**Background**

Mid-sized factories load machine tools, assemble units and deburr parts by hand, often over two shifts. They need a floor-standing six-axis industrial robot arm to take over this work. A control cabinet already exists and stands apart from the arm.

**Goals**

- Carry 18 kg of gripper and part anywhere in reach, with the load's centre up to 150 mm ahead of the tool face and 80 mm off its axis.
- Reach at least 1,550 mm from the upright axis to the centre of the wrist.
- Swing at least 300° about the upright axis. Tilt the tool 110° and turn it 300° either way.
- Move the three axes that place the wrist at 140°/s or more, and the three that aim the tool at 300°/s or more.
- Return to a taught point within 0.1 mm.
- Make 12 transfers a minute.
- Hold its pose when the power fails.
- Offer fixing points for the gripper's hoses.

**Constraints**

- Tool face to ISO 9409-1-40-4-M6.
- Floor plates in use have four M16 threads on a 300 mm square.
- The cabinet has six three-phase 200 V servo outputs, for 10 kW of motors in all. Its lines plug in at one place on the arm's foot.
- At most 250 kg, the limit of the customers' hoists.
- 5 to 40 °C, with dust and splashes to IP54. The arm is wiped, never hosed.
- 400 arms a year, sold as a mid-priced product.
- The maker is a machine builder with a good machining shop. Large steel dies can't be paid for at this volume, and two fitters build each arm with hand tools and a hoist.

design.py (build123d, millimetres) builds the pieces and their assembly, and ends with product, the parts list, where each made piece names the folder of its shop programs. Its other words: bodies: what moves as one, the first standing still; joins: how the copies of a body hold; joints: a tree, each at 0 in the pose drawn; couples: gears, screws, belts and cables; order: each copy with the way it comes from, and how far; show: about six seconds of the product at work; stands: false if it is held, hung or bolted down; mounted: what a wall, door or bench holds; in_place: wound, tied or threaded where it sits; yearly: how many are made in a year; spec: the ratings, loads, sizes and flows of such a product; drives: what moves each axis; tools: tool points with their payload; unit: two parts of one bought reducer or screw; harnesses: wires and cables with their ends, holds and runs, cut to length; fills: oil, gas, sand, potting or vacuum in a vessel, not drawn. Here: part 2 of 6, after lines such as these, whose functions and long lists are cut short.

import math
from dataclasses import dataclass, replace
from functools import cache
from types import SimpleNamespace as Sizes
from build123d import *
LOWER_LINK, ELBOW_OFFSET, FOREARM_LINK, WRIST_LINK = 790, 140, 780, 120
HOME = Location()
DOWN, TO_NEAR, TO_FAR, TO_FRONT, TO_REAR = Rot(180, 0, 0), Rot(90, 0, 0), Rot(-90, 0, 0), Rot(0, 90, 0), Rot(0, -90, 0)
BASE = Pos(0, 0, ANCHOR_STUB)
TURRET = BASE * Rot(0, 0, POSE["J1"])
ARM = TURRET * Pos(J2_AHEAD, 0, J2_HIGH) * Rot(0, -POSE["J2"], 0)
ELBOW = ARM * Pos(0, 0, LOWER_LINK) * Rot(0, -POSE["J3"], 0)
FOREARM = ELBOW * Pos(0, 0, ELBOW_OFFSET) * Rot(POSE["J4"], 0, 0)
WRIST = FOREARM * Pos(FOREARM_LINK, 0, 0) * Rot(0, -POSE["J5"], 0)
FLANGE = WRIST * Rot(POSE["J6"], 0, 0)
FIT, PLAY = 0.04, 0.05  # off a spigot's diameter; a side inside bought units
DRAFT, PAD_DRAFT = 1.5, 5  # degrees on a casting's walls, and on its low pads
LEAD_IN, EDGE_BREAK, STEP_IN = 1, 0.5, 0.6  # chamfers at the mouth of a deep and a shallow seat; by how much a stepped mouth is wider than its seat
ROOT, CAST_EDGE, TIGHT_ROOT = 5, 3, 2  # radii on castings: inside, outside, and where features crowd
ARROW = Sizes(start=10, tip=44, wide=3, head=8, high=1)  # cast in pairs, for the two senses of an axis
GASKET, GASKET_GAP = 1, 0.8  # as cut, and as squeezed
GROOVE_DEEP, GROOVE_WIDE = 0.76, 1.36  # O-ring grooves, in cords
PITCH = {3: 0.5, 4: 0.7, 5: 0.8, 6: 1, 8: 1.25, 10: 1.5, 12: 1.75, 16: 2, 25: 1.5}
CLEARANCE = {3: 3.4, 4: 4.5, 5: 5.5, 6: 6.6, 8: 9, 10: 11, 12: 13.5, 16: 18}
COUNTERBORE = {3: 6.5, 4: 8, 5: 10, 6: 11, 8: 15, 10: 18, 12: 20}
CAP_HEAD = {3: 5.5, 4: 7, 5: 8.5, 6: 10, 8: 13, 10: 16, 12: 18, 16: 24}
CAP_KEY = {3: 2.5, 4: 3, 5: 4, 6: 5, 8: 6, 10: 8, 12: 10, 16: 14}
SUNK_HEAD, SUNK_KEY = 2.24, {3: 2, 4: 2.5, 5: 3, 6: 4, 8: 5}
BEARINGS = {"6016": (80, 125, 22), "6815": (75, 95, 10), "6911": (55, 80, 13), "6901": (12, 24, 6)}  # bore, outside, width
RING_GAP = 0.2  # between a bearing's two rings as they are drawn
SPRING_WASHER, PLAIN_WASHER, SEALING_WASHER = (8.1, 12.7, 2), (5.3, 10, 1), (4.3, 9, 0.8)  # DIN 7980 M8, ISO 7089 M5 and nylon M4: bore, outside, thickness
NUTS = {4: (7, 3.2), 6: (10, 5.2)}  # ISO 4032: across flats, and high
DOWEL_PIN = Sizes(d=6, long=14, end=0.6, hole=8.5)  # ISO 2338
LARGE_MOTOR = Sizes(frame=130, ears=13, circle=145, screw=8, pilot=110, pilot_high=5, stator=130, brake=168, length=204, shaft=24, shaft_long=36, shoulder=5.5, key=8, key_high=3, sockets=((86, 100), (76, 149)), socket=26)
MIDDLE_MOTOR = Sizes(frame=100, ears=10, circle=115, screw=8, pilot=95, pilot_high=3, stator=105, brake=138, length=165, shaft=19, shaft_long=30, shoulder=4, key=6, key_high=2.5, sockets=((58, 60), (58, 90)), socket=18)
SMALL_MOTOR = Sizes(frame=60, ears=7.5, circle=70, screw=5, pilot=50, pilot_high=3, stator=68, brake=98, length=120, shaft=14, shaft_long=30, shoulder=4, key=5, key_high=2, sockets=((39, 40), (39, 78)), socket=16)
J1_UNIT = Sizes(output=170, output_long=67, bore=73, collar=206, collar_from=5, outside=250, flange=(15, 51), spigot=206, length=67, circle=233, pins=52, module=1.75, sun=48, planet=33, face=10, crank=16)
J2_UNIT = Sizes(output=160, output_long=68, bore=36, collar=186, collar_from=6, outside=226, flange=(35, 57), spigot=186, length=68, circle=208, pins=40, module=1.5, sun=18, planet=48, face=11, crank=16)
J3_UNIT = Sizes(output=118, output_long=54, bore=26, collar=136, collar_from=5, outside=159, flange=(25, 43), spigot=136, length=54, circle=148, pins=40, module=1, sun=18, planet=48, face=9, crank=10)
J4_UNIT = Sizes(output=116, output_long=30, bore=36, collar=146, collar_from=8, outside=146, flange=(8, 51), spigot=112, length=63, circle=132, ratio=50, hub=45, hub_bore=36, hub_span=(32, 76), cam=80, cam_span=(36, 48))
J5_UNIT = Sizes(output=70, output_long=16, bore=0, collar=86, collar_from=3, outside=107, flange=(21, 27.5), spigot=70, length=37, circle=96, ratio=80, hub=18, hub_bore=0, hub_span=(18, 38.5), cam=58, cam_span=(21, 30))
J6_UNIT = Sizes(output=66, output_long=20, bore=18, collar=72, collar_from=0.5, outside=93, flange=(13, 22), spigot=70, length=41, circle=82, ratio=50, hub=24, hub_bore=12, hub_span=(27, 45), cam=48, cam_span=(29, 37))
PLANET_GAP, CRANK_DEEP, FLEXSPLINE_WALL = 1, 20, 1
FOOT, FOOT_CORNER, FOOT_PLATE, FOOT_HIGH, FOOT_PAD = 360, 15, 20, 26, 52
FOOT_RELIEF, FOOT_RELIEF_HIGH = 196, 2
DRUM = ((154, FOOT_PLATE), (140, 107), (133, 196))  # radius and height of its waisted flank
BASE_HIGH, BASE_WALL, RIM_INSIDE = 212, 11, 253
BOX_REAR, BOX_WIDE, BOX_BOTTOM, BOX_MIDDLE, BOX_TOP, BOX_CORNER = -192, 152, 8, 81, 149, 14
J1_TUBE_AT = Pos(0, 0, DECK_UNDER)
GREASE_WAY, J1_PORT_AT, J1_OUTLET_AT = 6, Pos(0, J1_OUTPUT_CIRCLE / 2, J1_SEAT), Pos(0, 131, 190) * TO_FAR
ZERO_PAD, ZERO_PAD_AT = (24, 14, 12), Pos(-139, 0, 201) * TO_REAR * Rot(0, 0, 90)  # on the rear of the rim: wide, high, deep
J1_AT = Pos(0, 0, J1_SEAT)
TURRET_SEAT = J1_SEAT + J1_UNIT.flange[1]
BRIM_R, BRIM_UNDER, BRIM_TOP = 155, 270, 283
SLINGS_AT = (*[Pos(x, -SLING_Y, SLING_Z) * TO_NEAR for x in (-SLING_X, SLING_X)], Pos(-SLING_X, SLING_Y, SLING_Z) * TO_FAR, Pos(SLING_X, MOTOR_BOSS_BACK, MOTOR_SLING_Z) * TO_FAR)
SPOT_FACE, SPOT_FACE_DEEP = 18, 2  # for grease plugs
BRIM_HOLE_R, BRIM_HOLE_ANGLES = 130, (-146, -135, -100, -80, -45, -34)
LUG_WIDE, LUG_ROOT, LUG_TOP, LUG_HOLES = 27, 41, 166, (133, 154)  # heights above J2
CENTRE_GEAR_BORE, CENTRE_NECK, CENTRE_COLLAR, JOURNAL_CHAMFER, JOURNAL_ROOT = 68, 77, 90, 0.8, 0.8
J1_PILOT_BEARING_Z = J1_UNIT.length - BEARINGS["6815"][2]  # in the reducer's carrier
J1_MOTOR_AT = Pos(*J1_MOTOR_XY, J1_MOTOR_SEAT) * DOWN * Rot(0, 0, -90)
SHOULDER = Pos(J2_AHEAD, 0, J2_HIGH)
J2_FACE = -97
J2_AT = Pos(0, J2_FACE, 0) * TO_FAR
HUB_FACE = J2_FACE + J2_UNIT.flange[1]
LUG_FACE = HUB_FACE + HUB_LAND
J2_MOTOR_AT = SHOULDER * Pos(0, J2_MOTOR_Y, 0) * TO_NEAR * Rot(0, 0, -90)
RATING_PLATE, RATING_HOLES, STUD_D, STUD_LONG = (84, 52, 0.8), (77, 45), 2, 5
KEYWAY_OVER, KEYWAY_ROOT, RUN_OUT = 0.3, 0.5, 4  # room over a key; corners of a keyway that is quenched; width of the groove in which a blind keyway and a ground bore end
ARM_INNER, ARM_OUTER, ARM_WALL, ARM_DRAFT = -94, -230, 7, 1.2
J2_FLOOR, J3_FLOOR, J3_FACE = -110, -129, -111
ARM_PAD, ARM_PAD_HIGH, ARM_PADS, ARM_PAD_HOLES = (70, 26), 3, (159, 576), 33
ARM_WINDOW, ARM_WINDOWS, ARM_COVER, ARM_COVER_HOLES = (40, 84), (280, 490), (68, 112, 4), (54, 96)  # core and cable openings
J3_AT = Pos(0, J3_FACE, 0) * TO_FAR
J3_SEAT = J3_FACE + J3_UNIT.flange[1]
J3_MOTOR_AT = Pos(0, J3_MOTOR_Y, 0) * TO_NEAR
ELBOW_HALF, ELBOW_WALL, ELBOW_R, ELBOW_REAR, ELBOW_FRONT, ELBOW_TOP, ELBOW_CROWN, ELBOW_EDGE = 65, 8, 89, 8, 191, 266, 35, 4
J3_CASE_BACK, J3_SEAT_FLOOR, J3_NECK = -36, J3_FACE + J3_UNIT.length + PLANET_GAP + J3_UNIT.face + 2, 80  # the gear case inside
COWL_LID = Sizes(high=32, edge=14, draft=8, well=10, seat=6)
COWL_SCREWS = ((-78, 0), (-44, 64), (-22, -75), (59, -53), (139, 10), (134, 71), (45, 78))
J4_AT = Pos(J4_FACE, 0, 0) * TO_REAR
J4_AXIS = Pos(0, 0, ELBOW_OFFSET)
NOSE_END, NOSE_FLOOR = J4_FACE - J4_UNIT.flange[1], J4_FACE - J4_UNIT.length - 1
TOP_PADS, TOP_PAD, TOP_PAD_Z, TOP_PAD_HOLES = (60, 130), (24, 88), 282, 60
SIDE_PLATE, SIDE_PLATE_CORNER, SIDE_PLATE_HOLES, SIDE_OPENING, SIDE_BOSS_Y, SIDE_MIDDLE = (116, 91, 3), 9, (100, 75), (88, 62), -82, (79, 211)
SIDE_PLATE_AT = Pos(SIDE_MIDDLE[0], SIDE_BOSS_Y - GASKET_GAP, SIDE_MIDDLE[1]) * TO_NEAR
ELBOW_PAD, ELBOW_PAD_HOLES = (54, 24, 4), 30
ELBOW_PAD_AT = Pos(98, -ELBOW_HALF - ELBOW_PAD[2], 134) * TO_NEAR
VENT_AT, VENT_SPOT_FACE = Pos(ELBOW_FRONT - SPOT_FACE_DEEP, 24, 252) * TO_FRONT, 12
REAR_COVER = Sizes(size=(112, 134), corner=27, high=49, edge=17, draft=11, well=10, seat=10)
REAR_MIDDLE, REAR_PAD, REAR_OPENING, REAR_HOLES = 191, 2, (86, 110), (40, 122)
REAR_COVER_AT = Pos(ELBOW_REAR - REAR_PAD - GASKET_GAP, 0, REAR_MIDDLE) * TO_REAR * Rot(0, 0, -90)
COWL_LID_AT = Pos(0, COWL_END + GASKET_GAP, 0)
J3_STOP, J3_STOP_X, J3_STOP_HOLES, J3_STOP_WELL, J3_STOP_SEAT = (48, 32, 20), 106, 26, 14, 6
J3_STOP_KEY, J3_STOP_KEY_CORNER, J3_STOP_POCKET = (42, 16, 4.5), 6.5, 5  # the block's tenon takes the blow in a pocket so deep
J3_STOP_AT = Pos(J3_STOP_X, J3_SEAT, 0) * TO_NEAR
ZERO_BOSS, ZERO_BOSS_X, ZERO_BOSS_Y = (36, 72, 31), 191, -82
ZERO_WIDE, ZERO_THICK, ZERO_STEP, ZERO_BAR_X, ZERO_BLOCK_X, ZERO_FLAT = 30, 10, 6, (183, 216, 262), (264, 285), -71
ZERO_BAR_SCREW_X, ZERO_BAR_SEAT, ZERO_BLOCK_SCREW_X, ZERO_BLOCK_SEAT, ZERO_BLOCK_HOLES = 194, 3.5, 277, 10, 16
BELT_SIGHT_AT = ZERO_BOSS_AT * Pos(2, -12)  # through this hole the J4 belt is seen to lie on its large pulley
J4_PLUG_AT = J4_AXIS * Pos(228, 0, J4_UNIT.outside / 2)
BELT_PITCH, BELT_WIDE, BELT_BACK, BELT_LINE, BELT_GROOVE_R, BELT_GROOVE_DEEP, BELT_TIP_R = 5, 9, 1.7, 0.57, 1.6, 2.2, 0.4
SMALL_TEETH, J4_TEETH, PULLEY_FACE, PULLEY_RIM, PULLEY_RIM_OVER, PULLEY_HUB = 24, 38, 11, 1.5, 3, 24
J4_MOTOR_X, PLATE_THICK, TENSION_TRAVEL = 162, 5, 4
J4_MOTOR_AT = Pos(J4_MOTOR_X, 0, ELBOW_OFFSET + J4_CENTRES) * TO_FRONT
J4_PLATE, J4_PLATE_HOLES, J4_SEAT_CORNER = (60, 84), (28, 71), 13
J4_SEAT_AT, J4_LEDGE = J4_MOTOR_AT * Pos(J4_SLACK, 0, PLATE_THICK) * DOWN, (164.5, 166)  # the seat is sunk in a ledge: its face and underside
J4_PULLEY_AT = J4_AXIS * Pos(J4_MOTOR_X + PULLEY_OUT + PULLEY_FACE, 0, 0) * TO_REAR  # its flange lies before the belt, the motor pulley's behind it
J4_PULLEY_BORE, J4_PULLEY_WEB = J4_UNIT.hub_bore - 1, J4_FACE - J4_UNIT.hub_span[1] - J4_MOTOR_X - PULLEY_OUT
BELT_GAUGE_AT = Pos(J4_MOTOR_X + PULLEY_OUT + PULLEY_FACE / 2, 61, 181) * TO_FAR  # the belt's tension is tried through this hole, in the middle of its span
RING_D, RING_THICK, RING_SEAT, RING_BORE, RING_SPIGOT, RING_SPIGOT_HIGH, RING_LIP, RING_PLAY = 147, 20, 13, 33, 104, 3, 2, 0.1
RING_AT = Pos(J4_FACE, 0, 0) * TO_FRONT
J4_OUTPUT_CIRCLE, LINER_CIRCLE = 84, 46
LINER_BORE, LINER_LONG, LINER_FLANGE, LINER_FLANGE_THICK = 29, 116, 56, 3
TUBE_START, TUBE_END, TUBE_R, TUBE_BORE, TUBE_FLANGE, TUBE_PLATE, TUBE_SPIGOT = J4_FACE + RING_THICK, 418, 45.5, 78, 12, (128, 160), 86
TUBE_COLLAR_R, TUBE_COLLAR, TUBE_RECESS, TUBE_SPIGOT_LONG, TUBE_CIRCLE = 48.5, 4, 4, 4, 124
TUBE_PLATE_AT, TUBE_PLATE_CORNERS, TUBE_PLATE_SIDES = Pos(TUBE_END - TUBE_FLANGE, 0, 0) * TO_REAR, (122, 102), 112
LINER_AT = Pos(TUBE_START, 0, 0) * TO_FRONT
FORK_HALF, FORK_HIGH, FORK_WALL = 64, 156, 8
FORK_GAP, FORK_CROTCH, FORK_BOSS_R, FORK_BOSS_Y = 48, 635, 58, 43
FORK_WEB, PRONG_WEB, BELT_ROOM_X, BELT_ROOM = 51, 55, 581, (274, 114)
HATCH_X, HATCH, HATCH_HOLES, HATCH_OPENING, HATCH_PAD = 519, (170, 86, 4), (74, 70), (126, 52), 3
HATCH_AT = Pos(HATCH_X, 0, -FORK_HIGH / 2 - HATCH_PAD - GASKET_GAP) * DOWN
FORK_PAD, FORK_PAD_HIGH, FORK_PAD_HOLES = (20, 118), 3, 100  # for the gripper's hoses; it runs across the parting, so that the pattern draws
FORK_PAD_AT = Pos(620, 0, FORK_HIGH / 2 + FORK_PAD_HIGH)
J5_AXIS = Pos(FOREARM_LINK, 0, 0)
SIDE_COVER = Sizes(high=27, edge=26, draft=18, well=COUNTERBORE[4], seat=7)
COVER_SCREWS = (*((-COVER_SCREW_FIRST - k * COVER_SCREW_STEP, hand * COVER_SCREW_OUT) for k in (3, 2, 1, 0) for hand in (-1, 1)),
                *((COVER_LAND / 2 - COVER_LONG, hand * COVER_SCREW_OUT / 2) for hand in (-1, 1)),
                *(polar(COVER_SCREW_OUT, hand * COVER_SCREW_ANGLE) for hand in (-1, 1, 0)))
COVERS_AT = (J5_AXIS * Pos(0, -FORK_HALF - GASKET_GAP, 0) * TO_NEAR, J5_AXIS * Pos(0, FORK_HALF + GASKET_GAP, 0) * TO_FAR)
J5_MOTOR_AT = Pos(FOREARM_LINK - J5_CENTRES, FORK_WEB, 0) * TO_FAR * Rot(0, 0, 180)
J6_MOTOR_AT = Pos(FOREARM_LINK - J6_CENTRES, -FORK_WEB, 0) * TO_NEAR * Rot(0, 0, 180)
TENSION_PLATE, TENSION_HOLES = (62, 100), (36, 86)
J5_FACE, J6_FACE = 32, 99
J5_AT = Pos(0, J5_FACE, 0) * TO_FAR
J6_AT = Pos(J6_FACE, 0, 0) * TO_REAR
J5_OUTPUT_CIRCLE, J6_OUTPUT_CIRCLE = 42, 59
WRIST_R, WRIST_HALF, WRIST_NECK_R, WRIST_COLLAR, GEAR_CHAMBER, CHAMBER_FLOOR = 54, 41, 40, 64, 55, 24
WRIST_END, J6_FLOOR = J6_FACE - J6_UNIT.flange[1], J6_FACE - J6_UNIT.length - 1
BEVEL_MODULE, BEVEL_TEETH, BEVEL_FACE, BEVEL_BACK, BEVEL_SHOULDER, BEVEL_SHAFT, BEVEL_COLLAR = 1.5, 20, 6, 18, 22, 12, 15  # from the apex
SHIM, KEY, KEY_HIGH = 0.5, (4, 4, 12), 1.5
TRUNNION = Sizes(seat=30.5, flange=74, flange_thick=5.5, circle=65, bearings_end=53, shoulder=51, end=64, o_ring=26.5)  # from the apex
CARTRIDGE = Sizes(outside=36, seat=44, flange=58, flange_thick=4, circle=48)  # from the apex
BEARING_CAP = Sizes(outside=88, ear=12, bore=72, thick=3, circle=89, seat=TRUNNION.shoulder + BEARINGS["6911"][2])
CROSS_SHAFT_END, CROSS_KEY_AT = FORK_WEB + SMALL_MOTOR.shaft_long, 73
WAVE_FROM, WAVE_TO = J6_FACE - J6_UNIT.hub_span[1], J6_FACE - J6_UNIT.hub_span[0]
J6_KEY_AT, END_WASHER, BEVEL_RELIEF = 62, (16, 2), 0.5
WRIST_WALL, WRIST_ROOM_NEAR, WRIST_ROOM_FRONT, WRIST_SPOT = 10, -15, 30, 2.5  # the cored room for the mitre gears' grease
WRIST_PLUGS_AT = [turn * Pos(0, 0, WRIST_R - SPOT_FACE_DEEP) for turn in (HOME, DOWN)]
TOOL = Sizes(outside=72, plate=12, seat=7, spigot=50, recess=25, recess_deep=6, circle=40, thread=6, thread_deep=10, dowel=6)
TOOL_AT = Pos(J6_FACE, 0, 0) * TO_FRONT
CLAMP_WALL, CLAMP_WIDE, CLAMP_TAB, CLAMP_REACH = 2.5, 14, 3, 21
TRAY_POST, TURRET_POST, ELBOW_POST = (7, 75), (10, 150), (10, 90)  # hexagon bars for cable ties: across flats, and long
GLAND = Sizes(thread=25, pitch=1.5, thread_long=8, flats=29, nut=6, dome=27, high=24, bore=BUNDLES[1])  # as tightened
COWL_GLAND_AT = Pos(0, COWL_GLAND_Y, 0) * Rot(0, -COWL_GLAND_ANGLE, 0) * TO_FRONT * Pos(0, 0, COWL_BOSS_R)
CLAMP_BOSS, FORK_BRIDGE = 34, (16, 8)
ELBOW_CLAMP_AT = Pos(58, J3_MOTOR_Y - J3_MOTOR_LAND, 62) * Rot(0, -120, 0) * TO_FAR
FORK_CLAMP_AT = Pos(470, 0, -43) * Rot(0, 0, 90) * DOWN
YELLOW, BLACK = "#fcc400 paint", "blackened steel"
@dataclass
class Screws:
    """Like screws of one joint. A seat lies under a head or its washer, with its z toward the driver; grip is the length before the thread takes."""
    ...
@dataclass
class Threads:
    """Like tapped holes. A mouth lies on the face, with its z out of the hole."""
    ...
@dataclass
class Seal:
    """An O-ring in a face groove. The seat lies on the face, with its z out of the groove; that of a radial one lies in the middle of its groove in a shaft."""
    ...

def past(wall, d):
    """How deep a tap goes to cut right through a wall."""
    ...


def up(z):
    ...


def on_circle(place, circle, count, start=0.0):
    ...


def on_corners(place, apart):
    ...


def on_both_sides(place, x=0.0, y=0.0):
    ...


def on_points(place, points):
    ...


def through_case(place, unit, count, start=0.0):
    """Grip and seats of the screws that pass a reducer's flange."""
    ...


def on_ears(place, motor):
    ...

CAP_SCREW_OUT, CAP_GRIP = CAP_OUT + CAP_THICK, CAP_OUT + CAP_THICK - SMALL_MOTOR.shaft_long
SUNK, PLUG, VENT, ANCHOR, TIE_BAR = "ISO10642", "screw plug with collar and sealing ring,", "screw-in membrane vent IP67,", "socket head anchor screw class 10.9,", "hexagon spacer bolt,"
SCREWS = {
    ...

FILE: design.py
    "J3 grease inlet": Screws("elbow", ELBOW, 10, 8, 0, [Pos(1 + SPOT_FACE_DEEP - ELBOW_R, J3_SEAT_FLOOR - 5, 0) * TO_REAR], YELLOW, PLUG, 26),
    "J3 stop screw": Screws("elbow", ELBOW, 8, 25, J3_STOP_SEAT + J3_STOP_POCKET, on_both_sides(J3_STOP_AT * up(J3_STOP_SEAT), J3_STOP_HOLES)),
    "Elbow tie bar": Screws("elbow", ELBOW, 6, 16, CLAMP_TAB, [ELBOW_CLAMP_AT * up(CLAMP_TAB)], "zinc steel", TIE_BAR, post=ELBOW_POST),
    "Cowl screw": Screws("elbow", ELBOW, 4, 16, COWL_LID.seat + GASKET_GAP, [COWL_LID_AT * Pos(x, COWL_LID.seat, z) * TO_FAR for x, z in COWL_SCREWS], YELLOW),
    "Rear cover screw": Screws("elbow", ELBOW, 4, 20, REAR_COVER.seat + GASKET_GAP, on_corners(REAR_COVER_AT * up(REAR_COVER.seat), REAR_HOLES), YELLOW, through=REAR_PAD + ELBOW_WALL + 1),
    "Side plate screw": Screws("elbow", ELBOW, 3, 10, SIDE_PLATE[2] + GASKET_GAP, on_corners(SIDE_PLATE_AT * up(SIDE_PLATE[2]), SIDE_PLATE_HOLES), standard=SUNK),
    "Zero bar screw": Screws("elbow", ELBOW, 6, 16, ZERO_BAR_SEAT, [Pos(ZERO_BAR_SCREW_X, ZERO_BOSS_Y - ZERO_BAR_SEAT, ELBOW_OFFSET) * TO_NEAR]),
    "Belt sight plug": Screws("elbow", ELBOW, 10, 8, 0, [BELT_SIGHT_AT], YELLOW, PLUG, 56),
    "Belt gauge plug": Screws("elbow", ELBOW, 10, 8, 0, [BELT_GAUGE_AT], YELLOW, PLUG, 32),
    "Vent plug": Screws("elbow", ELBOW, 6, 6, 0, [VENT_AT], BLACK, VENT, 28),
    "J4 case screw": Screws("elbow", ELBOW, 5, 55, *through_case(J4_AXIS * J4_AT, J4_UNIT, 12, 15), YELLOW),
    "J4 grease plug": Screws("elbow", ELBOW, 8, 8, 0, [J4_PLUG_AT], YELLOW),
    "J4 motor screw": Screws("elbow", ELBOW, 5, 12, SMALL_MOTOR.ears, on_ears(J4_MOTOR_AT, SMALL_MOTOR)),
    "J4 plate screw": Screws("elbow", ELBOW, 5, 16, PLATE_THICK, on_corners(J4_SEAT_AT * up(PLATE_THICK), J4_PLATE_HOLES), washer=PLAIN_WASHER),
    "J4 cap screw": Screws("J4 rotor", ELBOW, 5, 12, CAP_GRIP, [J4_MOTOR_AT * up(CAP_SCREW_OUT)], standard=SUNK),
    "J4 pulley screw": Screws("J4 input", ELBOW, 3, 12, J4_PULLEY_WEB, on_circle(J4_PULLEY_AT * up(PULLEY_FACE), (J4_UNIT.hub + J4_UNIT.hub_bore) / 2, 6)),
    "J4 output screw": Screws("forearm", FOREARM, 6, 25, RING_SEAT, on_circle(RING_AT * up(RING_SEAT), J4_OUTPUT_CIRCLE, 12, 15)),
    "Zero block screw": Screws("forearm", FOREARM, 4, 16, ZERO_BLOCK_SEAT, on_both_sides(Pos(ZERO_BLOCK_SCREW_X, ZERO_FLAT - ZERO_BLOCK_SEAT, 0) * TO_NEAR, y=ZERO_BLOCK_HOLES)),
    "Liner screw": Screws("forearm", FOREARM, 4, 10, LINER_FLANGE_THICK, on_circle(LINER_AT * up(LINER_FLANGE_THICK), LINER_CIRCLE, 3)),
    "Tube rear screw": Screws("forearm", FOREARM, 8, 25, TUBE_FLANGE, on_circle(Pos(TUBE_START + TUBE_FLANGE, 0, 0) * TO_FRONT, TUBE_CIRCLE, 8, 22.5), YELLOW),
    "Tube front screw": Screws("forearm", FOREARM, 8, 25, TUBE_FLANGE, on_corners(TUBE_PLATE_AT, TUBE_PLATE_CORNERS) + on_both_sides(TUBE_PLATE_AT, y=TUBE_PLATE_SIDES), YELLOW),
    "Fork clamp screw": Screws("forearm", FOREARM, 6, 12, CLAMP_TAB, [FORK_CLAMP_AT * up(CLAMP_TAB)], through=FORK_BRIDGE[1]),
    "Hatch screw": Screws("forearm", FOREARM, 5, 14, HATCH[2] + GASKET_GAP, on_points(HATCH_AT * up(HATCH[2]), [(i * HATCH_HOLES[0], j * HATCH_HOLES[1] / 2) for i in (-1, 0, 1) for j in (-1, 1)]), YELLOW, through=HATCH_PAD + FORK_WALL),
    "Near cover screw": Screws("forearm", FOREARM, 4, 14, SIDE_COVER.seat + GASKET_GAP, on_points(COVERS_AT[0] * up(SIDE_COVER.seat), COVER_SCREWS), YELLOW),
    "Far cover screw": Screws("forearm", FOREARM, 4, 14, SIDE_COVER.seat + GASKET_GAP, on_points(COVERS_AT[1] * up(SIDE_COVER.seat), COVER_SCREWS), YELLOW),
    "J5 motor screw": Screws("forearm", FOREARM, 5, 12, SMALL_MOTOR.ears, on_ears(J5_MOTOR_AT, SMALL_MOTOR)),
    "J6 motor screw": Screws("forearm", FOREARM, 5, 12, SMALL_MOTOR.ears, on_ears(J6_MOTOR_AT, SMALL_MOTOR)),
    "J5 plate screw": Screws("forearm", FOREARM, 5, 14, PLATE_THICK, on_corners(J5_MOTOR_AT * up(PLATE_THICK), TENSION_HOLES), through=FORK_WALL, washer=PLAIN_WASHER),
    "J6 plate screw": Screws("forearm", FOREARM, 5, 14, PLATE_THICK, on_corners(J6_MOTOR_AT * up(PLATE_THICK), TENSION_HOLES), through=FORK_WALL, washer=PLAIN_WASHER),
    "J5 cap screw": Screws("J5 rotor", FOREARM, 5, 12, CAP_GRIP, [J5_MOTOR_AT * up(CAP_SCREW_OUT)], standard=SUNK),
    "J6 cap screw": Screws("J6 rotor", FOREARM, 5, 12, CAP_GRIP, [J6_MOTOR_AT * up(CAP_SCREW_OUT)], standard=SUNK),
    "J5 pulley screw": Screws("J5 input", FOREARM, 5, 12, CAP_GRIP, [J5_AXIS * TO_FAR * up(FORK_WEB + CAP_SCREW_OUT)], standard=SUNK),
    "J6 pulley screw": Screws("J6 cross shaft", WRIST, 5, 12, CAP_GRIP, [TO_NEAR * up(FORK_WEB + CAP_SCREW_OUT)], standard=SUNK),
    "J5 case screw": Screws("forearm", FOREARM, 5, 16, J5_UNIT.flange[1] - J5_UNIT.flange[0], on_circle(J5_AXIS * J5_AT * up(J5_UNIT.flange[1]), J5_UNIT.circle, 8), through=J5_FACE + J5_UNIT.flange[0] - FORK_BOSS_Y),
    "Bearing cap screw": Screws("forearm", FOREARM, 4, 12, BEARING_CAP.thick, on_circle(J5_AXIS * TO_NEAR * up(BEARING_CAP.seat + BEARING_CAP.thick), BEARING_CAP.circle, 4, 45)),
    "J5 output screw": Screws("wrist", WRIST, 6, 16, J5_FACE - CHAMBER_FLOOR, on_circle(Pos(0, CHAMBER_FLOOR, 0) * TO_NEAR, J5_OUTPUT_CIRCLE, 8, 22.5)),
    "Trunnion screw": Screws("wrist", WRIST, 4, 14, TRUNNION.flange_thick + SHIM, on_circle(TO_NEAR * up(TRUNNION.seat + TRUNNION.flange_thick), TRUNNION.circle, 6, 30)),
    "Cartridge screw": Screws("wrist", WRIST, 3, 10, CARTRIDGE.flange_thick + SHIM, on_circle(TO_FRONT * up(CARTRIDGE.seat + CARTRIDGE.flange_thick), CARTRIDGE.circle, 4, 45)),
    "J6 shaft screw": Screws("J6 input", WRIST, 5, 12, END_WASHER[1] + 1, [TO_FRONT * up(WAVE_TO + END_WASHER[1])]),
    "Wrist grease inlet": Screws("wrist", WRIST, 10, 8, 0, WRIST_PLUGS_AT[:1], YELLOW, PLUG, through=WRIST_WALL - SPOT_FACE_DEEP),
    "Wrist grease outlet": Screws("wrist", WRIST, 10, 8, 0, WRIST_PLUGS_AT[1:], YELLOW, PLUG, through=WRIST_WALL - SPOT_FACE_DEEP),
    "J6 case screw": Screws("wrist", WRIST, 4, 16, *through_case(J6_AT, J6_UNIT, 8, 22.5), YELLOW),
    "Flange screw": Screws("flange", FLANGE, 4, 14, TOOL.seat, on_circle(TOOL_AT * up(TOOL.seat), J6_OUTPUT_CIRCLE, 8, 22.5)),
}
WASHERS = {name.rsplit(" ", 1)[0] + " washer": fastening for name, fastening in SCREWS.items() if fastening.washer}

# Tapped holes that take no screw of the arm's own
THREADS = {
    "Lifting eye": Threads(SLINGS_AT, 12, 22),
    "Transport brace": Threads([SHOULDER * Pos(0, LUG_FACE, z) * TO_NEAR for z in LUG_HOLES], 12, 20),
    "J1 range stop": Threads([Pos(*polar(BRIM_HOLE_R, angle), BRIM_TOP) for angle in BRIM_HOLE_ANGLES], 5, past(BRIM_TOP - BRIM_UNDER, 5)),
    "Arm pad": Threads([Pos(hand * ARM_PAD_HOLES / 2, ARM_OUTER - ARM_PAD_HIGH, z) * TO_NEAR for z in ARM_PADS for hand in (-1, 1)], 8, 13),
    "Arm gland": Threads([up(ARM_COVER[2])], GLAND.thread, GLAND.thread_long),
    "Cowl gland": Threads([COWL_GLAND_AT], GLAND.thread, GLAND.thread_long + 3, 30),
    "Top pad": Threads([Pos(x, hand * TOP_PAD_HOLES / 2, TOP_PAD_Z) for x in TOP_PADS for hand in (-1, 1)], 8, 14),
    "Elbow pad": Threads(on_both_sides(ELBOW_PAD_AT, ELBOW_PAD_HOLES), 8, 11),
    "Fork pad": Threads(on_both_sides(FORK_PAD_AT, y=FORK_PAD_HOLES), 8, 11),
    "Tool": Threads(on_circle(Pos(WRIST_LINK, 0, 0) * TO_FRONT, TOOL.circle, 4, 45), TOOL.thread, TOOL.thread_deep),
}

# On each cycloidal reducer's output the screws lie dry, between an outer ring and those round the bore and the grease ports
SEALS = {
    "J1 output O-ring": Seal("base", BASE, 155, 2.5, J1_AT),
    "J1 bore O-ring": Seal("base", BASE, 90, 2.5, J1_AT),
    "J1 port O-ring": Seal("base", BASE, 11, 1.5, J1_PORT_AT),
    "J1 tube O-ring": Seal("base", BASE, 75, 2, J1_TUBE_AT * DOWN),
    "J1 case O-ring": Seal("turret", TURRET, 212, 2, up(TURRET_SEAT) * DOWN),
    "J1 motor O-ring": Seal("turret", TURRET, 116, 2.5, J1_MOTOR_AT * DOWN),
    "J2 case O-ring": Seal("turret", TURRET, 190, 1.5, SHOULDER * Pos(0, HUB_FACE, 0) * TO_NEAR),
    "J2 motor O-ring": Seal("turret", TURRET, 116, 2.5, J2_MOTOR_AT * DOWN),
    "J2 output O-ring": Seal("lower arm", ARM, 145, 2.5, J2_AT),
    "J2 bore O-ring": Seal("lower arm", ARM, 50, 2.5, J2_AT),
    "J2 upper port O-ring": Seal("lower arm", ARM, 14, 2, SCREWS["J2 grease plug"].seats[0] * DOWN * up(J2_FACE - J2_FLOOR)),
    "J2 lower port O-ring": Seal("lower arm", ARM, 14, 2, SCREWS["J2 grease plug"].seats[1] * DOWN * up(J2_FACE - J2_FLOOR)),
    "J3 output O-ring": Seal("lower arm", ARM, 106, 2, up(LOWER_LINK) * J3_AT),
    "J3 bore O-ring": Seal("lower arm", ARM, 32, 2, up(LOWER_LINK) * J3_AT),
    "J3 port O-ring": Seal("lower arm", ARM, 11, 1.5, SCREWS["J3 grease outlet"].seats[0] * DOWN * up(J3_FACE - J3_FLOOR)),
    "J3 case O-ring": Seal("elbow", ELBOW, J3_UNIT.spigot, 1.5, Pos(0, J3_SEAT, 0) * TO_NEAR),
    "J3 motor O-ring": Seal("elbow", ELBOW, 86, 2, J3_MOTOR_AT * up(MIDDLE_MOTOR.pilot_high) * DOWN),
    "J4 case O-ring": Seal("elbow", ELBOW, 117, 2, J4_AXIS * Pos(NOSE_END, 0, 0) * TO_FRONT),
    "J4 output O-ring": Seal("forearm", FOREARM, 98, 2, RING_AT * DOWN),
    "Tube rear O-ring": Seal("forearm", FOREARM, 108, 2, RING_AT * up(RING_THICK)),
    "Tube front O-ring": Seal("forearm", FOREARM, 92, 2, Pos(TUBE_END, 0, 0) * TO_FRONT),
    "J5 case O-ring": Seal("forearm", FOREARM, J5_UNIT.collar, 1.5, J5_AXIS * J5_AT * up(J5_UNIT.flange[0])),
    "J5 output O-ring": Seal("wrist", WRIST, 60, 2, J5_AT),
    "Trunnion O-ring": Seal("wrist", WRIST, 52, 2, TO_NEAR * up(TRUNNION.o_ring), radial=True),
    "J6 case O-ring": Seal("wrist", WRIST, J6_UNIT.spigot, 1.5, Pos(WRIST_END, 0, 0) * TO_FRONT),
    "Flange O-ring": Seal("flange", FLANGE, 24, 2, TOOL_AT * DOWN),
}
ARM_SEALS = [name for name, seal in SEALS.items() if seal.body == "lower arm"]


# ---------------------------------------------------------------- features that many pieces share
CUT = Mode.SUBTRACT
STANDING, HANGING = (Align.CENTER, Align.CENTER, Align.MIN), (Align.CENTER, Align.CENTER, Align.MAX)


def level(z):
    return Plane.XY.offset(z)


def side(y):
    """Sketches lie in x and z, and extrude toward -y."""
    return Plane.XZ.offset(-y)


def across(x):
    """Sketches lie in y and z, and extrude toward +x."""
    return Plane.YZ.offset(x)


def outline(*points, arc_through=None):
    """A face through the points, closed by a line or an arc; a third number rounds that corner."""
    with BuildSketch() as shape:
        with BuildLine():
            Polyline(*[point[:2] for point in points], close=not arc_through)
            if arc_through:
                ThreePointArc(points[-1][:2], arc_through, points[0][:2])
        make_face()
        for x, y, radius in (point for point in points if len(point) == 3):
            fillet(shape.vertices().sort_by_distance((x, y, 0))[0], radius)
    face = shape.face()
    return face if face.normal_at().Z > 0 else -face


def turned(*points, at=HOME, mode=Mode.ADD):
    """Revolves a profile of (radius, z) about the z of a place."""
    revolve(at * (Plane.XZ * outline(*points)), Axis.Z.located(at), mode=mode)


def stepped(*steps, at=HOME, mode=Mode.ADD):
    """Cylinders of (diameter, from, to) along the z of a place."""
    with BuildPart() as stack:
        for d, start, end in steps:
            with Locations(up(min(start, end))):
                Cylinder(d / 2, abs(end - start), align=STANDING)
    with Locations(at):
        add(stack.part, mode=mode)


def bored(*steps, at=HOME):
    stepped(*steps, at=at, mode=CUT)


def edges_at(shape, axis, value):
    """The edges that lie in the plane square to an axis ("X", "Y" or "Z") at that value."""
    return shape.edges().filter_by(lambda edge: all(abs(getattr(edge @ t, axis) - value) < 1e-3 for t in (0, 0.3, 0.6)))


def blend(casting, radius=CAST_EDGE, only=lambda edge: True):
    """Rounds the root of the feature that was added or cut last."""
    fillet(casting.edges(Select.NEW).filter_by(only), radius)


def arrows(place, radius=math.inf):
    """Raised arrows toward +y and -y of a place, which follow a circle of that radius about a point on its -x."""
    shaft, barb, neck = ARROW.wide / 2, ARROW.head / 2, ARROW.tip - ARROW.head
    lean = math.degrees(math.atan(neck / 2 / radius))
    with BuildSketch(Plane(place)) as pair:
        with Locations(Rot(0, 0, lean), Rot(0, 0, 180 - lean)):
            add(outline((-shaft, ARROW.start), (shaft, ARROW.start), (shaft, neck), (barb, neck), (0, ARROW.tip), (-barb, neck), (-shaft, neck)))
    extrude(pair.sketch, ARROW.high)


def seats_in(name, piece_at):
    return [piece_at.inverse() * seat for seat in SCREWS[name].seats]


def drill(name, piece_at=HOME, sunk=0.0, across_head=None):
    """Clearance holes for a set of screws, countersunk if they are, and counterbored from that far above their seats."""
    screws = SCREWS[name]
    with BuildPart() as hole:
        Cylinder(CLEARANCE[screws.d] / 2, screws.grip, align=HANGING)
        if screws.standard == SUNK:
            Cone(screws.d / 2, SUNK_HEAD * screws.d / 2, (SUNK_HEAD - 1) * screws.d / 2, align=HANGING)
        if sunk:
            Cylinder((across_head or COUNTERBORE[screws.d]) / 2, sunk, align=STANDING)
    with Locations(*seats_in(name, piece_at)):
        add(hole.part, mode=CUT)


def tapped(*sets):
    """Threads at their major diameter, and the tap drill's hole beyond them."""
    cuts = []
    for holes in sets:
        with BuildPart() as hole:
            Cylinder(holes.d / 2, holes.deep, align=HANGING)
            Cylinder(holes.core / 2, holes.drilled, align=HANGING)
        cuts += [mouth * hole.part for mouth in holes.mouths]
    add(cuts, mode=CUT)


def thread_depth(screws):
    return past(screws.through, screws.d) if screws.through else math.ceil(screws.length - screws.raised - screws.grip + 1.5 * PITCH[screws.d])


def threads_in(name, piece_at=HOME):
    """The tapped holes of that name, or for the screws of that name, in a piece's own frame."""
    if name in THREADS:
        return replace(THREADS[name], mouths=[piece_at.inverse() * mouth for mouth in THREADS[name].mouths])
    screws = SCREWS[name]
    return Threads([seat * up(-screws.grip) for seat in seats_in(name, piece_at)], screws.d, thread_depth(screws), screws.drilled)


def tap(*names, piece_at=HOME):
    tapped(*[threads_in(name, piece_at) for name in names])


def dowel_holes(*joints, pin=DOWEL_PIN, piece_at=HOME):
    """Reamed to both sides of places on a joint's face."""
    for joint in joints:
        bored((pin.d, -pin.hole, pin.hole), at=piece_at.inverse() * joint)


def lead_in(d, mouth, size=LEAD_IN):
    """Chamfers a bore at a place whose z points out of it."""
    turned((0, 0), (d / 2 + size, 0), (d / 2, -size), (0, -size), at=mouth, mode=CUT)


def groove_section(name):
    """Inner and outer radius and depth of an O-ring's groove, to ISO 3601-2."""
    seal = SEALS[name]
    middle, half = (seal.bore + seal.cord) / 2, GROOVE_WIDE * seal.cord / 2
    return middle - half, middle + half, GROOVE_DEEP * seal.cord


def groove(*names, piece_at=HOME):
    with BuildPart() as grooves:
        for name in names:
            inner, outer, deep = groove_section(name)
            turned((inner, 0), (inner, -deep), (outer, -deep), (outer, 0), at=piece_at.inverse() * SEALS[name].seat)
    add(grooves.part, mode=CUT)


def shaft_groove(name, piece_at):
    """Floor diameter and both flanks of a radial O-ring's groove."""
    seal = SEALS[name]
    middle, half = (piece_at.inverse() * seal.seat).position.Z, GROOVE_WIDE * seal.cord / 2
    return seal.bore, middle - half, middle + half


def keyway(bore, wide, high, start, end, root=0.0):
    """A hub's keyway toward +x, to DIN 6885."""
    floor, corner = bore / 2 + high + KEYWAY_OVER, (root,) if root else ()
    extrude(level(start) * outline((0, -wide / 2), (floor, -wide / 2, *corner), (floor, wide / 2, *corner), (0, wide / 2)), end - start, mode=CUT)


def flank(module, teeth, tip):
    """Radius and half angle of a 20 degree involute tooth from its root or base circle to the tip, less the backlash."""
    pitch, pressure = module * teeth / 2, math.radians(20)
    base = pitch * math.cos(pressure)
    start = max(base, pitch - 1.25 * module)
    half = (math.pi / 2 - 0.04) / teeth + math.tan(pressure) - pressure
    radii = [start + (tip - start) * share for share in (0, 0.15, 0.4, 0.7, 1)]
    return [(r, math.degrees(half - math.tan(math.acos(base / r)) + math.acos(base / r))) for r in radii]

@cache
def gear_face(module, teeth):
    """A spur gear's outline with a tooth on +x."""
    root, step = module * (teeth / 2 - 1.25), 360 / teeth
    curve = flank(module, teeth, module * (teeth / 2 + 1))
    (start, foot), (tip, land) = curve[0], curve[-1]
    with BuildLine() as tooth:
        for hand in (-1, 1):
            Spline(*[polar(r, hand * a) for r, a in curve])
            if start > root + 1e-6:
                Line(polar(root, hand * foot), polar(start, hand * foot))
        ThreePointArc(polar(tip, -land), (tip, 0), polar(tip, land))
        ThreePointArc(polar(root, foot), polar(root, step / 2), polar(root, step - foot))
    return Face(Wire([Rot(0, 0, k * step) * edge for k in range(teeth) for edge in tooth.edges()]))


def gear_teeth(module, teeth, start, end):
    extrude(up(start) * gear_face(module, teeth), end - start, dir=(0, 0, 1))


def rounded(size, corner):
    with BuildSketch() as shape:
        RectangleRounded(size[0], size[1], corner)
    return shape.face()


def disc(across):
    with BuildSketch() as shape:
        Circle(across / 2)
    return shape.face()


def shrunk(face, inset):
    with BuildSketch() as shape:
        add(face)
        if inset:
            offset(amount=-inset, kind=Kind.INTERSECTION)
    return shape.face()


def merged(root, *faces):
    """Faces that overlap as one, with the corners between them rounded."""
    with BuildSketch() as shape:
        add(faces)
        offset(amount=root)
        offset(amount=-root)
    return shape.face()


def tapered(face, high, angle):
    """A prism on a face of the XY plane, whose walls lean in by that angle."""
    with BuildPart() as prism:
        extrude(face, high, dir=(0, 0, 1))
        if angle:
            draft(prism.faces().filter_by(Plane.XY, reverse=True), Plane.XY, angle)
    return prism.part


def pillow(face, high, edge, angle=DRAFT):
    """A drafted pad on a face of the XY plane, with its top edge rounded."""
    with BuildPart() as pad:
        add(tapered(face, high, angle))
        if edge:
            fillet(edges_at(pad, "Z", high), edge)
    return pad.part


def pad(top, face, high, stock, angle=DRAFT):
    """A cast pad whose machined top lies at a place."""
    add(top * up(-high) * tapered(face, high + stock, angle))


def parted(face, near, far, edge=CAST_EDGE):
    """A wall on a face that is sketched in x and z, drafted both ways from the parting at y = 0."""
    with BuildPart() as wall:
        add(side(0) * tapered(face, far, DRAFT))
        mirror(about=side(0), mode=Mode.REPLACE)
        add(side(0) * tapered(face, -near, DRAFT))
        if edge:
            fillet(edges_at(wall, "Y", near) + edges_at(wall, "Y", far), edge)
    return wall.part


def flat_piece(face, thick, name, piece_at, opening=None):
    """A plate or gasket with the holes for a set of screws."""
    with BuildPart() as plate:
        with BuildSketch():
            add(face)
            if opening:
                add(opening, mode=CUT)
            with Locations(*[(seat.position.X, seat.position.Y) for seat in seats_in(name, piece_at)]):
                Circle(CLEARANCE[SCREWS[name].d] / 2, mode=CUT)
        extrude(amount=thick)
    return plate.part


def sleeve(bore, outside, long):
    with BuildPart() as ring:
        stepped((outside, 0, long))
        bored((bore, 0, long))
    return ring.part


# ---------------------------------------------------------------- standard parts
def spacer_bolt(shank, d, flats, long):
    with BuildPart() as bolt:
        turned(*shank, (d / 2, 0), (0, 0))
        with BuildSketch():
            RegularPolygon(flats / 2, 6, major_radius=False)
        extrude(amount=long)
    return bolt.part


@cache
def make_screw(standard, d, length, post):
    tip = min(0.6, 0.12 * d)
    shank = ((0, -length), (d / 2 - tip, -length), (d / 2, tip - length))
    if post:
        return spacer_bolt(shank, d, *post)
    with BuildPart() as screw:
        if standard == SUNK:
            top, key, deep = 0, SUNK_KEY[d], 0.44 * d
            turned(*shank, (d / 2, (1 - SUNK_HEAD) * d / 2), (SUNK_HEAD * d / 2, 0), (0, 0))
        elif standard in (PLUG, VENT):
            top, key, deep = 3, d / 2, d / 2
            turned(*shank, (d / 2, 0), (d / 2 + 2, 0), (d / 2 + 2, top), (0, top))
        else:
            top, key, deep, head = d, CAP_KEY[d], 0.55 * d, CAP_HEAD[d] / 2
            turned(*shank, (d / 2, 0), (head, 0), (head, 0.9 * d), (head - 0.09 * d, d), (0, d))
        with BuildSketch(level(top)):
            RegularPolygon(key / 2, 6, major_radius=False)
        extrude(amount=-deep, mode=CUT)
    return screw.part


def make_o_ring(bore, cord):
    with BuildPart() as ring:
        Torus((bore + cord) / 2, cord / 2)
    return ring.part


def ball_race(number, play=0.0):
    """The inner ring's raceway and its two shoulders, as diameter, from and to; the balls are drawn as part of the outer ring"""
    bore, outside, wide = BEARINGS[number]
    raceway, shoulder = (bore + share * (outside - bore) + 2 * play for share in (0.22, 0.32))
    return (raceway, 0, wide), (shoulder, 0, 3 * wide / 8 + play), (shoulder, 5 * wide / 8 - play, wide)


def make_inner_ring(number):
    bore, _, wide = BEARINGS[number]
    with BuildPart() as ring:
        stepped(*ball_race(number))
        bored((bore, 0, wide))
    return ring.part


def make_outer_ring(number):
    _, outside, wide = BEARINGS[number]
    with BuildPart() as ring:
        stepped((outside, 0, wide))
        bored(*ball_race(number, RING_GAP))
    return ring.part


def make_oil_seal(sizes):
    """DIN 3760 A, open toward the grease at z = 0."""
    shaft, outside, wide = sizes[0] / 2, sizes[1] / 2, sizes[2]
    wall = (outside - shaft) / 5
    with BuildPart() as seal:
        turned((outside, 0), (outside, wide), (shaft + wall / 2, wide), (shaft, 3), (shaft, 2), (shaft + wall, 1), (shaft + 1.5 * wall, wide - 2), (outside - wall, wide - 2), (outside - wall, 0))
    return seal.part


def make_dowel_pin(size):
    with BuildPart() as pin:
        Cylinder(size.d / 2, size.long, align=STANDING)
        chamfer(pin.edges().filter_by(GeomType.CIRCLE), size.end)
    return pin.part


def key_floor():
    """Where a key lies in its shaft: the shaft's axis is z, and the key stands toward +x."""
    with BuildSketch(across(BEVEL_SHAFT / 2 + KEY_HIGH - KEY[1])) as floor:
        SlotOverall(KEY[2], KEY[0], rotation=90)
    return floor.sketch.face()


def make_key():
    """DIN 6885 A."""
    with BuildPart() as key:
        extrude(key_floor(), KEY[1], dir=(1, 0, 0))
        fillet(key.edges().filter_by(Axis.X, reverse=True), KEYWAY_ROOT)
    return key.part


def make_cable_clamp(bore):
    """A cushioned clamp: its screw at the origin, the bundle along y."""
    with BuildPart() as clamp:
        with Locations((CLAMP_REACH / 2 - 4, 0)):
            Box(CLAMP_REACH + 8, CLAMP_WIDE, CLAMP_TAB, align=STANDING)
        stepped((bore + 2 * CLAMP_WALL, -CLAMP_WIDE / 2, CLAMP_WIDE / 2), at=clamp_eye(bore))
        bored((bore, -CLAMP_WIDE / 2, CLAMP_WIDE / 2), at=clamp_eye(bore))
        bored((CLEARANCE[6], 0, CLAMP_TAB))
    return clamp.part


def clamp_eye(bore):
    return Pos(CLAMP_REACH, 0, bore / 2 + CLAMP_WALL) * TO_NEAR


@cache
def make_gland():
    with BuildPart() as gland:
        with BuildSketch():
            RegularPolygon(GLAND.flats / 2, 6, major_radius=False)
        extrude(amount=GLAND.nut)
        stepped((GLAND.thread, -GLAND.thread_long, 0), (GLAND.dome, 0, GLAND.high))
        fillet(edges_at(gland, "Z", GLAND.high), 6)
        bored((GLAND.bore, -GLAND.thread_long, GLAND.high))
    return gland.part


def make_clinch_stud(size):
    with BuildPart() as stud:
        Cylinder(size.d / 2, size.long, align=STANDING)
        chamfer(edges_at(stud, "Z", size.long), 0.1 * size.d)
    return stud.part


def make_nut(d):
    flats, high = NUTS[d]
    with BuildPart() as nut:
        with BuildSketch():
            RegularPolygon(flats / 2, 6, major_radius=False)
        extrude(amount=high)
        turned((d / 2, 0), (flats / 2, 0), ((flats + high) / 2, high / 2), (flats / 2, high), (d / 2, high), mode=Mode.INTERSECT)
    return nut.part


def make_drive_stud():
    with BuildPart() as stud:
        turned((0, -STUD_LONG), (STUD_D / 2, -STUD_LONG), (STUD_D / 2, 0), (1.8, 0), (1.8, 1.3, 1.2), (0, 1.3))
    return stud.part


# ---------------------------------------------------------------- bought motors, reducers and belts
@cache
def make_motor_case(frame):
    motor = next(m for m in (LARGE_MOTOR, MIDDLE_MOTOR, SMALL_MOTOR) if m.frame == frame)
    with BuildPart() as case:
        extrude(rounded((frame, frame), frame / 12), -motor.ears)
        with BuildSketch():
            RegularPolygon(frame / 2 - 1, 8, major_radius=False, rotation=22.5)
        extrude(amount=-motor.stator)
        stepped((motor.pilot - FIT, 0, motor.pilot_high), (0.86 * frame, -motor.stator, -motor.brake), (0.66 * frame, -motor.brake, -motor.length))
        fillet(edges_at(case, "Z", -motor.length), frame / 20)
        with Locations(*on_circle(HOME, motor.circle, 4, 45)):
            Cylinder(CLEARANCE[motor.screw] / 2, motor.ears, align=HANGING, mode=CUT)
        for out, back in motor.sockets:
            if motor is LARGE_MOTOR:  # M23
                stepped((motor.socket, 0, out), at=up(-back) * TO_FRONT)
            else:
                extrude(up(-back) * TO_FRONT * rounded((motor.socket, motor.socket), 2), out)
        bored((motor.shaft + 4 + 2 * PLAY, motor.pilot_high, -motor.brake), (frame / 2 + 2 * PLAY, PLAY - 2 * motor.ears, motor.ears - motor.stator - PLAY))
    return case.part


def keyed_shaft_end(motor, start, end, key_from):
    """A shaft end with its parallel key toward +x."""
    turned((0, start), (motor.shaft / 2 - 0.01, start), (motor.shaft / 2 - 0.01, end - 0.5), (motor.shaft / 2 - 0.5, end), (0, end))
    with BuildSketch(across(motor.shaft / 2 - 2)) as key:
        with Locations((0, (key_from + end - 1) / 2)):
            SlotOverall(end - 1 - key_from, motor.key - 0.02, rotation=90)
    extrude(key.sketch, 2 + motor.key_high)


def make_motor_shaft(motor, end_screw, motor_at):
    with BuildPart() as shaft:
        stepped((motor.shaft + 4, motor.shoulder, 1 - motor.brake), (motor.frame / 2, -2 * motor.ears, motor.ears - motor.stator))
        keyed_shaft_end(motor, motor.shoulder, motor.shaft_long, motor.shoulder + 4)
        tap(end_screw, piece_at=motor_at)
    return shaft.part


def output_steps(unit, play=0.0):
    return (unit.output - FIT + 2 * play, -play, unit.output_long + play), (unit.output + 4 + 2 * play, unit.output_long - 6 - play, unit.output_long - 2 + play)


def wave_steps(unit):
    return (unit.hub, *unit.hub_span), (unit.cam, *unit.cam_span)


def flexspline_step(unit, wall, play=0.0):
    """The thin cup that runs from the output to the wave generator's cam."""
    return unit.cam + 2 * (PLAY + wall + play), unit.output_long, unit.cam_span[1] + play


def crank_steps(unit, play=0.0):
    foot = unit.length - CRANK_DEEP
    return (unit.crank + 2 * play, foot - play, unit.length + PLANET_GAP), (unit.crank + 4 + 2 * play, foot + 4 - play, foot + 14 + play)


def crank_radius(unit):
    return unit.module * (unit.sun + unit.planet) / 2


def make_reducer_case(unit, screws, unit_at, plug=None):
    with BuildPart() as case:
        stepped((unit.outside, *unit.flange), (unit.spigot - FIT, unit.flange[1], unit.length))
        if unit.collar_from < unit.flange[0]:
            stepped((unit.collar - FIT, unit.collar_from, unit.flange[0]))
        bored(*output_steps(unit, PLAY))
        if hasattr(unit, "cam"):
            bored((unit.hub + 2 * PLAY, 0, unit.length), flexspline_step(unit, FLEXSPLINE_WALL, PLAY))
        drill(screws, unit_at)
        if unit is J2_UNIT:  # jacking holes
            tapped(Threads(on_circle(up(unit.flange[0]) * DOWN, unit.circle + 6, 2, 56.25), 8, unit.flange[1] - unit.flange[0]))
        if plug:
            tap(plug, piece_at=unit_at)
    return case.part


def make_reducer_output(unit, screws, unit_at, cranks=(), ports=()):
    with BuildPart() as output:
        stepped(*output_steps(unit))
        if hasattr(unit, "cam"):
            stepped(flexspline_step(unit, FLEXSPLINE_WALL))
            bored(flexspline_step(unit, 0))
        if unit.bore:
            bored((unit.bore, 0, unit.output_long))
        if unit is J1_UNIT:
            bored((BEARINGS["6815"][1], J1_PILOT_BEARING_Z, unit.length), (CENTRE_COLLAR, J1_PILOT_BEARING_Z - PLANET_GAP, unit.length))
        for angle in cranks:
            bored(*crank_steps(unit, PLAY), at=Pos(*polar(crank_radius(unit), angle)))
        tap(screws, piece_at=unit_at)
        for ring in ports:  # grease ways to the room of the discs
            bored((GREASE_WAY, 0, unit.length - CRANK_DEEP), at=unit_at.inverse() * SEALS[ring].seat)
    return output.part


def make_crank(unit):
    """A cycloidal reducer's crankshaft with its planet gear; the discs and pins inside the unit are left out."""
    with BuildPart() as crank:
        stepped(*crank_steps(unit))
        gear_teeth(unit.module, unit.planet, unit.length + PLANET_GAP, unit.length + PLANET_GAP + unit.face)
    return crank.part


def make_j4_wave_generator():
    with BuildPart() as wave:
        stepped(*wave_steps(J4_UNIT))
        bored((J4_UNIT.hub_bore, *J4_UNIT.hub_span))
        tap("J4 pulley screw", piece_at=J4_AXIS * J4_AT)
    return wave.part


def make_j5_wave_generator():
    with BuildPart() as wave:
        stepped(*wave_steps(J5_UNIT))
        keyed_shaft_end(SMALL_MOTOR, J5_UNIT.hub_span[1], CROSS_SHAFT_END - J5_FACE, J5_UNIT.hub_span[1] + 0.5)
        tap("J5 pulley screw", piece_at=J5_AXIS * J5_AT)
    return wave.part


def make_j6_wave_generator():
    with BuildPart() as wave:
        stepped(*wave_steps(J6_UNIT))
        bored((J6_UNIT.hub_bore, *J6_UNIT.hub_span))
        keyway(J6_UNIT.hub_bore, KEY[0], KEY_HIGH, *J6_UNIT.hub_span)
    return wave.part


def pulley_radius(teeth):
    return teeth * BELT_PITCH / math.tau - BELT_LINE


def round_the_pulleys(centres, far_teeth, grow):
    """A face that lies so far outside two pulleys' teeth, from the motor's at the origin toward +x."""
    near, far = pulley_radius(SMALL_TEETH) + grow, pulley_radius(far_teeth) + grow
    leave = 90 + math.degrees(math.asin((far - near) / centres))
    (x0, y0), (x1, y1) = polar(near, leave), polar(far, leave)
    with BuildSketch() as shape:
        with BuildLine():
            ThreePointArc((x0, y0), (-near, 0), (x0, -y0))
            Line((x0, -y0), (centres + x1, -y1))
            ThreePointArc((centres + x1, -y1), (centres + far, 0), (centres + x1, y1))
            Line((centres + x1, y1), (x0, y0))
        make_face()
    return shape.face()


def make_belt(centres, far_teeth=SMALL_TEETH):
    """Its teeth are left off"""
    with BuildPart() as belt:
        with BuildSketch():
            add(round_the_pulleys(centres, far_teeth, BELT_BACK))
            add(round_the_pulleys(centres, far_teeth, 0), mode=CUT)
        extrude(amount=BELT_WIDE)
    return belt.part


# ---------------------------------------------------------------- base
def drum(inset, bottom, top):
    """The base's waisted drum, or the room inside it."""
    flank_points = [(r - inset, z) for r, z in DRUM]
    with BuildPart() as body:
        with BuildSketch(Plane.XZ):
            with BuildLine():
                ThreePointArc(*flank_points)
                Polyline(flank_points[2], (flank_points[2][0] - 0.5, BASE_HIGH), (0, BASE_HIGH), (0, bottom), (flank_points[0][0] + 1, bottom), flank_points[0])
            make_face()
        revolve(axis=Axis.Z)
        if top < BASE_HIGH:
            split(bisect_by=level(top), keep=Keep.BOTTOM)
        fillet(edges_at(body, "Z", top), 8 if inset else CAST_EDGE)
    return body.part


def foot_corners(side_long, corner):
    """Four squares that lie in the corners of the foot."""
    with BuildSketch() as corners:
        with GridLocations(FOOT, FOOT, 2, 2):
            RectangleRounded(2 * side_long, 2 * side_long, corner)
    return corners.faces()


def base_body(stock=0):
    """The base's outside; stock is what the foundry leaves on the faces that are machined."""
    foot = rounded((FOOT, FOOT), FOOT_CORNER)
    with BuildPart() as plan:
        with Locations(up(FOOT_RELIEF_HIGH), up(FOOT_RELIEF_HIGH) * DOWN):
            add(tapered(foot, FOOT_HIGH + stock, DRAFT))
    with BuildPart() as body:
        # Foot with a pad above and a sole below each corner
        with Locations(up(FOOT_RELIEF_HIGH)):
            Box(2 * FOOT, 2 * FOOT, FOOT_PLATE - FOOT_RELIEF_HIGH, align=STANDING)
        add([up(FOOT_PLATE - 1) * tapered(corner, FOOT_HIGH - FOOT_PLATE + 1 + stock, PAD_DRAFT) for corner in foot_corners(FOOT_PAD, 10)])
        blend(body)
        add([up(FOOT_RELIEF_HIGH + 1) * DOWN * tapered(corner, FOOT_RELIEF_HIGH + 1 + stock, PAD_DRAFT) for corner in foot_corners((FOOT - FOOT_RELIEF) / 2, 36)])
        blend(body, TIGHT_ROOT)
        add(plan.part, mode=Mode.INTERSECT)
        # Drum and rear box, blended into each other and into the foot
        with BuildPart() as column:
            add(drum(0, FOOT_RELIEF_HIGH, BASE_HIGH))
            with BuildSketch(across(BOX_REAR)):
                add(outline((-BOX_WIDE / 2, BOX_BOTTOM, CAST_EDGE), (BOX_WIDE / 2, BOX_BOTTOM, CAST_EDGE), (BOX_WIDE / 2 - 3, BOX_TOP, BOX_CORNER), (3 - BOX_WIDE / 2, BOX_TOP, BOX_CORNER)))
            box = extrude(amount=-BOX_REAR / 2)
            split(bisect_by=level(FOOT_PLATE))
            flank_face = column.faces().sort_by(SortBy.AREA)[-1]
            fillet(flank_face.edges().filter_by(lambda edge: edge.center().X < 0 and FOOT_PLATE + 1 < edge.center().Z < BOX_TOP + 1), ROOT)
        fillet(edges_at(body, "Z", FOOT_PLATE).filter_by(lambda edge: (edge @ 0.5).length < DRUM[0][0] + 10), ROOT)
        add(box)
        fillet(body.edges().filter_by(lambda edge: abs(edge.center().X + FOOT / 2) < 1 and abs(edge.center().Y) < BOX_WIDE / 2 + 1 and BOX_BOTTOM - 1 < edge.center().Z < FOOT_PLATE - 1), CAST_EDGE)
        pad(ZERO_PAD_AT, rounded(ZERO_PAD, CAST_EDGE), ZERO_PAD[2], 0)
        blend(body, TIGHT_ROOT)
    return body.part
